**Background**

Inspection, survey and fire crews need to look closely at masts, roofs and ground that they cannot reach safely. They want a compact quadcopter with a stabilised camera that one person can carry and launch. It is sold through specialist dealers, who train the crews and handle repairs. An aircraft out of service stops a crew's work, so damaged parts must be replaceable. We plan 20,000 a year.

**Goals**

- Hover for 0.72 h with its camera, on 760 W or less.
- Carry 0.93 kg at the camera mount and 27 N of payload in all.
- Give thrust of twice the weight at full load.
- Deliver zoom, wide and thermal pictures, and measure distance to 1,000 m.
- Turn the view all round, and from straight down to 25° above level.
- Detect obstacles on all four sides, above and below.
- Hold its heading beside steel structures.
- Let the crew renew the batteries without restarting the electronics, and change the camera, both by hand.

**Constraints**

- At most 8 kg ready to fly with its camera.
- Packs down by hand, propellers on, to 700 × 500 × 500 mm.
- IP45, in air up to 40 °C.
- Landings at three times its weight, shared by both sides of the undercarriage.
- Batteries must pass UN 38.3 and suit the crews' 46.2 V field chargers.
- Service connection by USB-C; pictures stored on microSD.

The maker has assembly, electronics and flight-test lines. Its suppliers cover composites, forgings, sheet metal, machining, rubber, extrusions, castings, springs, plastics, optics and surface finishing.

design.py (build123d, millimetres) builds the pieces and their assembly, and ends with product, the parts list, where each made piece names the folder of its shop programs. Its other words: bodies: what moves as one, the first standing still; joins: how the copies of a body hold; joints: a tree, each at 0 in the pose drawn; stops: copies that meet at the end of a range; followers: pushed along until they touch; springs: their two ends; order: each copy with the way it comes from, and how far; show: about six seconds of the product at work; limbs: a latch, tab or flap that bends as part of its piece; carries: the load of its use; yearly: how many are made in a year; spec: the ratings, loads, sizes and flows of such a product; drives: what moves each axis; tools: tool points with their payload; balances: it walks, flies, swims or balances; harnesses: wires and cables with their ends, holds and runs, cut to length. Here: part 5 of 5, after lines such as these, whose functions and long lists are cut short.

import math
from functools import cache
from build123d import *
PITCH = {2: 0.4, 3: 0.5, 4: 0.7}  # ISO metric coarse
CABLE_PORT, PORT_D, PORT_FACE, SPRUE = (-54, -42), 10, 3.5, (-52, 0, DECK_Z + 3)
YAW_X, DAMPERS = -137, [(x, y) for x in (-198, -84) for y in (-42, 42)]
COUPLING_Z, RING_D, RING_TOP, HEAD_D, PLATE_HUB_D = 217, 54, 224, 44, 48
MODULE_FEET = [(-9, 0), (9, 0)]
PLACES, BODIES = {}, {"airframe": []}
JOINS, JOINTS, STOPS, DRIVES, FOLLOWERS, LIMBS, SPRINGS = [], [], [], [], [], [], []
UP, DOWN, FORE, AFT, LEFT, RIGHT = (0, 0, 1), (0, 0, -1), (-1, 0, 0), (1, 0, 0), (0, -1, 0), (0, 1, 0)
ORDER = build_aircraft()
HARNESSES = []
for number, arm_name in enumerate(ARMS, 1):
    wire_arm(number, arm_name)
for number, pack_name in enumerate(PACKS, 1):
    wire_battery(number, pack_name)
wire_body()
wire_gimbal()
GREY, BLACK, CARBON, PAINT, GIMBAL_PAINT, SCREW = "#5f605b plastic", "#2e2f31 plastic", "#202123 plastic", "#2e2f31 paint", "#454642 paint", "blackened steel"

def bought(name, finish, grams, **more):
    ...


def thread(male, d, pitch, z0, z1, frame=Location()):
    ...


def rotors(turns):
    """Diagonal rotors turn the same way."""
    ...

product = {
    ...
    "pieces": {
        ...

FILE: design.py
        "Zoom camera": bought("zoom camera block 20 MP 23x, 5 V 2.5 W", "black plastic", 135, threads=[thread(False, 2, PITCH[2], 0, 5, Pos(*spot)) for spot in MODULE_FEET]),
        "Thermal camera": bought("thermal camera core 640 x 512, 5 V 1 W", "black plastic", 48, threads=[thread(False, 2, PITCH[2], 0, 5, Pos(*spot)) for spot in MODULE_FEET]),
        "Wide camera": bought("wide camera module 12 MP, 5 V 0.5 W", "black plastic", 10),
        "Rangefinder": bought("laser rangefinder module 1200 m, 5 V 1 W", "black plastic", 32, threads=[thread(False, 2, PITCH[2], 0, 5, Pos(*spot)) for spot in MODULE_FEET]),
        "Zoom window": bought("coated glass window 40 x 1.2", "clear", 3.8, material="glass"),
        "Thermal window": bought("germanium window 32 x 1.2", "chrome", 5.1, material="glass"),
        "Laser window": bought("coated glass window 16 x 1.2", "clear", 0.6, material="glass"),
        "Wide window": bought("coated glass window 10 x 1.2", "clear", 0.2, material="glass"),
        "Receiver window": bought("coated glass window 24 x 18 x 1.2", "clear", 1.3, material="glass"),
        "Payload plug": bought("8-way spring contact plug with leads, 12 V 4 A", "black plastic", 6),
        "Payload contacts": bought("potted 8-way spring contact socket with leads, 12 V 4 A", "black plastic", 3),
        "Stereo camera": bought("global shutter camera module, 5 V 0.2 W", "black plastic", 2),
        "Front stereo camera": bought("global shutter camera module with long barrel, 5 V 0.2 W", "black plastic", 4),
        "Rear stereo camera": bought("global shutter camera module with sealed barrel, 5 V 0.2 W", "black plastic", 3),
        "Infrared ranger": bought("infrared time-of-flight sensor module 8 m, 5 V 0.2 W", "black plastic", 2),
        "Pilot camera": bought("wide-angle camera module 960p, 5 V 0.5 W", "black plastic", 12),
        "Beacon": bought("sealed LED lamp 5 V 0.5 W", "white plastic", 3),
        "Status lamp": bought("red and green LED module 12 V 0.2 W", "green plastic", 0.6),
        "Power button": bought("sealed push button 12 mm, 24 V 0.1 A", "black plastic", 3),
        "Service socket": bought("sealed USB-C panel socket with leads", "black plastic", 2),
        "Link antenna": bought("2.4 and 5.8 GHz dipole antenna strip with coax lead", "black plastic", 1),
        "Satellite antenna": bought("helical GNSS antenna with coax lead", "white plastic", 16),
        "Inertial module": bought("dual inertial measurement unit, 5 V 0.3 W", "aluminium", 18),
        "Inertial pad": bought("self-adhesive damping foam pad 22 x 22 x 3", "black rubber", 0.3, material="foam"),
        "Vision processor": bought("vision processor BGA-256, 5 W", "black plastic", 1.5),
        "Fan": bought("fan 30 x 30 x 7, 5 V 0.6 W", "black plastic", 7),
        "Payload port": bought("sealed M8 panel socket with leads, 8 ways, 30 V 1.5 A", "black plastic", 4, threads=[thread(False, 8, 1, -2.5, PORT_FACE)]),
        "Cable plug": bought("sealed M8 cable plug, 8 ways, 30 V 1.5 A", "black plastic", 4, threads=[thread(True, 8, 1, PORT_FACE, -2)]),
        "Cell stack": bought("lithium polymer cell stack 12S 46.2 V 5935 mAh 274 Wh with thermistor", "aluminium", 1200),
        "Cell pad": bought("self-adhesive flame-retardant EVA foam pad 62 x 42 x 6.5", "black rubber", 1.5, material="foam"),
        "Cell bed": bought("self-adhesive flame-retardant EVA foam pad 120 x 62 x 4", "black rubber", 2.7, material="foam"),
        "Cell liner": bought("self-adhesive flame-retardant EVA foam pad 28 x 62 x 2", "black rubber", 0.3, material="foam"),
        "Battery socket": bought("blade battery socket 2 + 3 way, 60 V 40 A", "black plastic", 5),
        "Battery plug": bought("blade battery plug 2 + 3 way, 60 V 40 A", "black plastic", 10),
        "Cap screw M2x5": {"bought": "ISO4762 M2x5", "finish": SCREW},
        "Cap screw M2x6": {"bought": "ISO4762 M2x6", "finish": SCREW},
        "Cap screw M2x8": {"bought": "ISO4762 M2x8", "finish": SCREW},
        "Cap screw M2x10": {"bought": "ISO4762 M2x10", "finish": SCREW},
        "Cap screw M2x12": {"bought": "ISO4762 M2x12", "finish": SCREW},
        "Cap screw M3x12": {"bought": "ISO4762 M3x12", "finish": SCREW},
        "Cap screw M3x16": {"bought": "ISO4762 M3x16", "finish": SCREW},
        "Button screw M3x8": {"bought": "ISO7380 M3x8", "finish": SCREW},
        "Button screw M3x12": {"bought": "ISO7380 M3x12", "finish": SCREW},
        "Button screw M4x8": {"bought": "ISO7380 M4x8", "finish": SCREW},
        "Button screw M4x10": {"bought": "ISO7380 M4x10", "finish": SCREW},
        "Tapping screw 2.2x6.5": {"bought": "TAPPING 2.2x6.5", "finish": SCREW},
        "Tapping screw 2.2x9.5": {"bought": "TAPPING 2.2x9.5", "finish": SCREW},
        "Tapping screw 2.9x9.5": {"bought": "TAPPING 2.9x9.5", "finish": SCREW},
        "Tapping screw 2.9x19": {"bought": "TAPPING 2.9x19", "finish": SCREW},
        "Cable clip": bought("nylon P-clip 5.6", "black plastic", 0.2, material="PA6"),
        "Tube bung": bought("slit rubber cable bung 20 x 5.6 x 5", "black rubber", 1.6, material="rubber EPDM"),
        "Root bung": bought("slit rubber cable bung 14.5 x 5.6 x 5", "black rubber", 0.8, material="rubber EPDM"),
        "Sealing washer": bought("nylon sealing washer 2.9 x 5.8 x 0.5", "black plastic", 0.01, material="PA6"),
        "Stop ring": bought("spacer ring 25.4 x 31 x 2", "black anodised aluminium", 1.3),
        "Tether pin": bought("nylon anti-drop pin 3 x 29", "black plastic", 0.3, material="PA6"),
        "Tether clip": bought("push-on retaining clip for a 3 mm pin", "stainless steel", 0.2),
        "Trim weight": bought("self-adhesive steel balance weight 10 g", "zinc steel", 10),
        "Contact gasket": bought("self-adhesive closed-cell foam gasket 20 x 36 x 5", "black rubber", 0.2, material="foam"),
        "Top seal": bought("self-adhesive closed-cell foam sealing strip 2.5 x 2", "black rubber", 0.7, material="foam"),
        "Belly seal": bought("self-adhesive closed-cell foam sealing strip 2.5 x 1", "black rubber", 0.4, material="foam"),
        "Nose seal": bought("self-adhesive closed-cell foam sealing strip 2 x 1", "black rubber", 0.2, material="foam"),
        "Pod seal": bought("self-adhesive closed-cell foam sealing strip 3 x 1", "black rubber", 0.1, material="foam"),
        "Grille mesh": bought("self-adhesive water-repellent vent mesh 30", "black plastic", 0.1, material="PET"),
        "Louvre mesh": bought("self-adhesive water-repellent vent mesh 15 x 60", "black plastic", 0.1, material="PET"),
        "Vent mesh": bought("self-adhesive water-repellent vent mesh 16 x 7", "black plastic", 0.02, material="PET"),
        "Processor pad": bought("self-adhesive thermal gap pad 17 x 17 x 1", "grey rubber", 0.8, material="silicone"),
        "Drive pad": bought("self-adhesive thermal gap pad 15.5 x 18 x 5", "grey rubber", 3.5, material="silicone"),
    },
    "bodies": BODIES,
    "joins": JOINS,
    "joints": JOINTS,
    "stops": STOPS,
    "followers": FOLLOWERS,
    "limbs": LIMBS,
    "springs": SPRINGS,
    "drives": DRIVES,
    "order": ORDER,
    # Rails: VBAT, 46.2 V from two packs in parallel, each with its switch, overcurrent cut-off and 40 A fuse: 17 A in hover, and at most
    #   40 A a pack, a limit that the flight controller keeps (AWG14, XT60). The rotors brake back into the packs. The power button's line runs through the flight, core and power
    #   boards to both packs. +12V for the flight electronics and +12V_PAYLOAD (2 A fuse) each have a fused converter on the power board
    #   (AWG28, JST GH). The payload takes 0.8 A at rest and 1.55 A at its motors' rated torque, over two ways a pole.
    #   +5V and +3V3, up to 1.5 A, are made where needed.
    # Commands: link module, serial pair, the radio board's controller, flight CAN bus, flight controller. The vision processor joins that bus through
    #   the core board's controller, and has a second CAN bus for the payload alone.
    # Rotors: a drive board on each stator's leads, fed by AWG18 with an XT30 at each end (4 A in hover, 22 A peak) and commanded over CAN in the
    #   arm's harness; it also switches the status lamp. Antennas: coax in the same harness to the radio board.
    # Gimbal: an axis board with two Hall sensors on each stator's pins. Supply, CAN and video pass from the belly's port through the payload
    #   cable, the coupling, the yaw slip ring and the hollow roll and pitch hubs (AWG30) to the camera board, which feeds the four optical modules.
    # Sensors and lamps: front, pilot camera and fan on the core board; sides, rear, top, inertial module, button and service socket on the
    #   flight board; belly on the radio board. There are no brakes and no wired stop: the drives stop by command, and each pack can cut itself off.
    "harnesses": HARNESSES,
    "balances": True,
    "tools": [{"on": "Payload socket-1", "at": [YAW_X, 0, COUPLING_Z], "payload_kg": 0.93}],
    "carries": [{"on": ["Frame-1"], "newtons": 27}],
    "spec": {"grams": 7130, "size": [None, None, 430], "volts": 46.2, "watts": 760, "run_hours": 0.61, "ip": 45,
             "loads": [{"on": f"Motor seat-{k}", "newtons": 44, "way": list(UP)} for k in (1, 3)]},
    "show": [
        {"move": {**rotors(3), "pitch": -60}, "light": True, "seconds": 1.5, "steady": True},
        {"move": {**rotors(7), "pitch": -90, "yaw": 100, "roll": 20}, "seconds": 1.5, "steady": True},
        {"move": {**rotors(12), "pitch": -20, "yaw": -70, "roll": -25}, "seconds": 2, "steady": True},
        {"move": {**rotors(15), "pitch": 0, "yaw": 0, "roll": 0}, "seconds": 1.2, "steady": True},
    ],
}
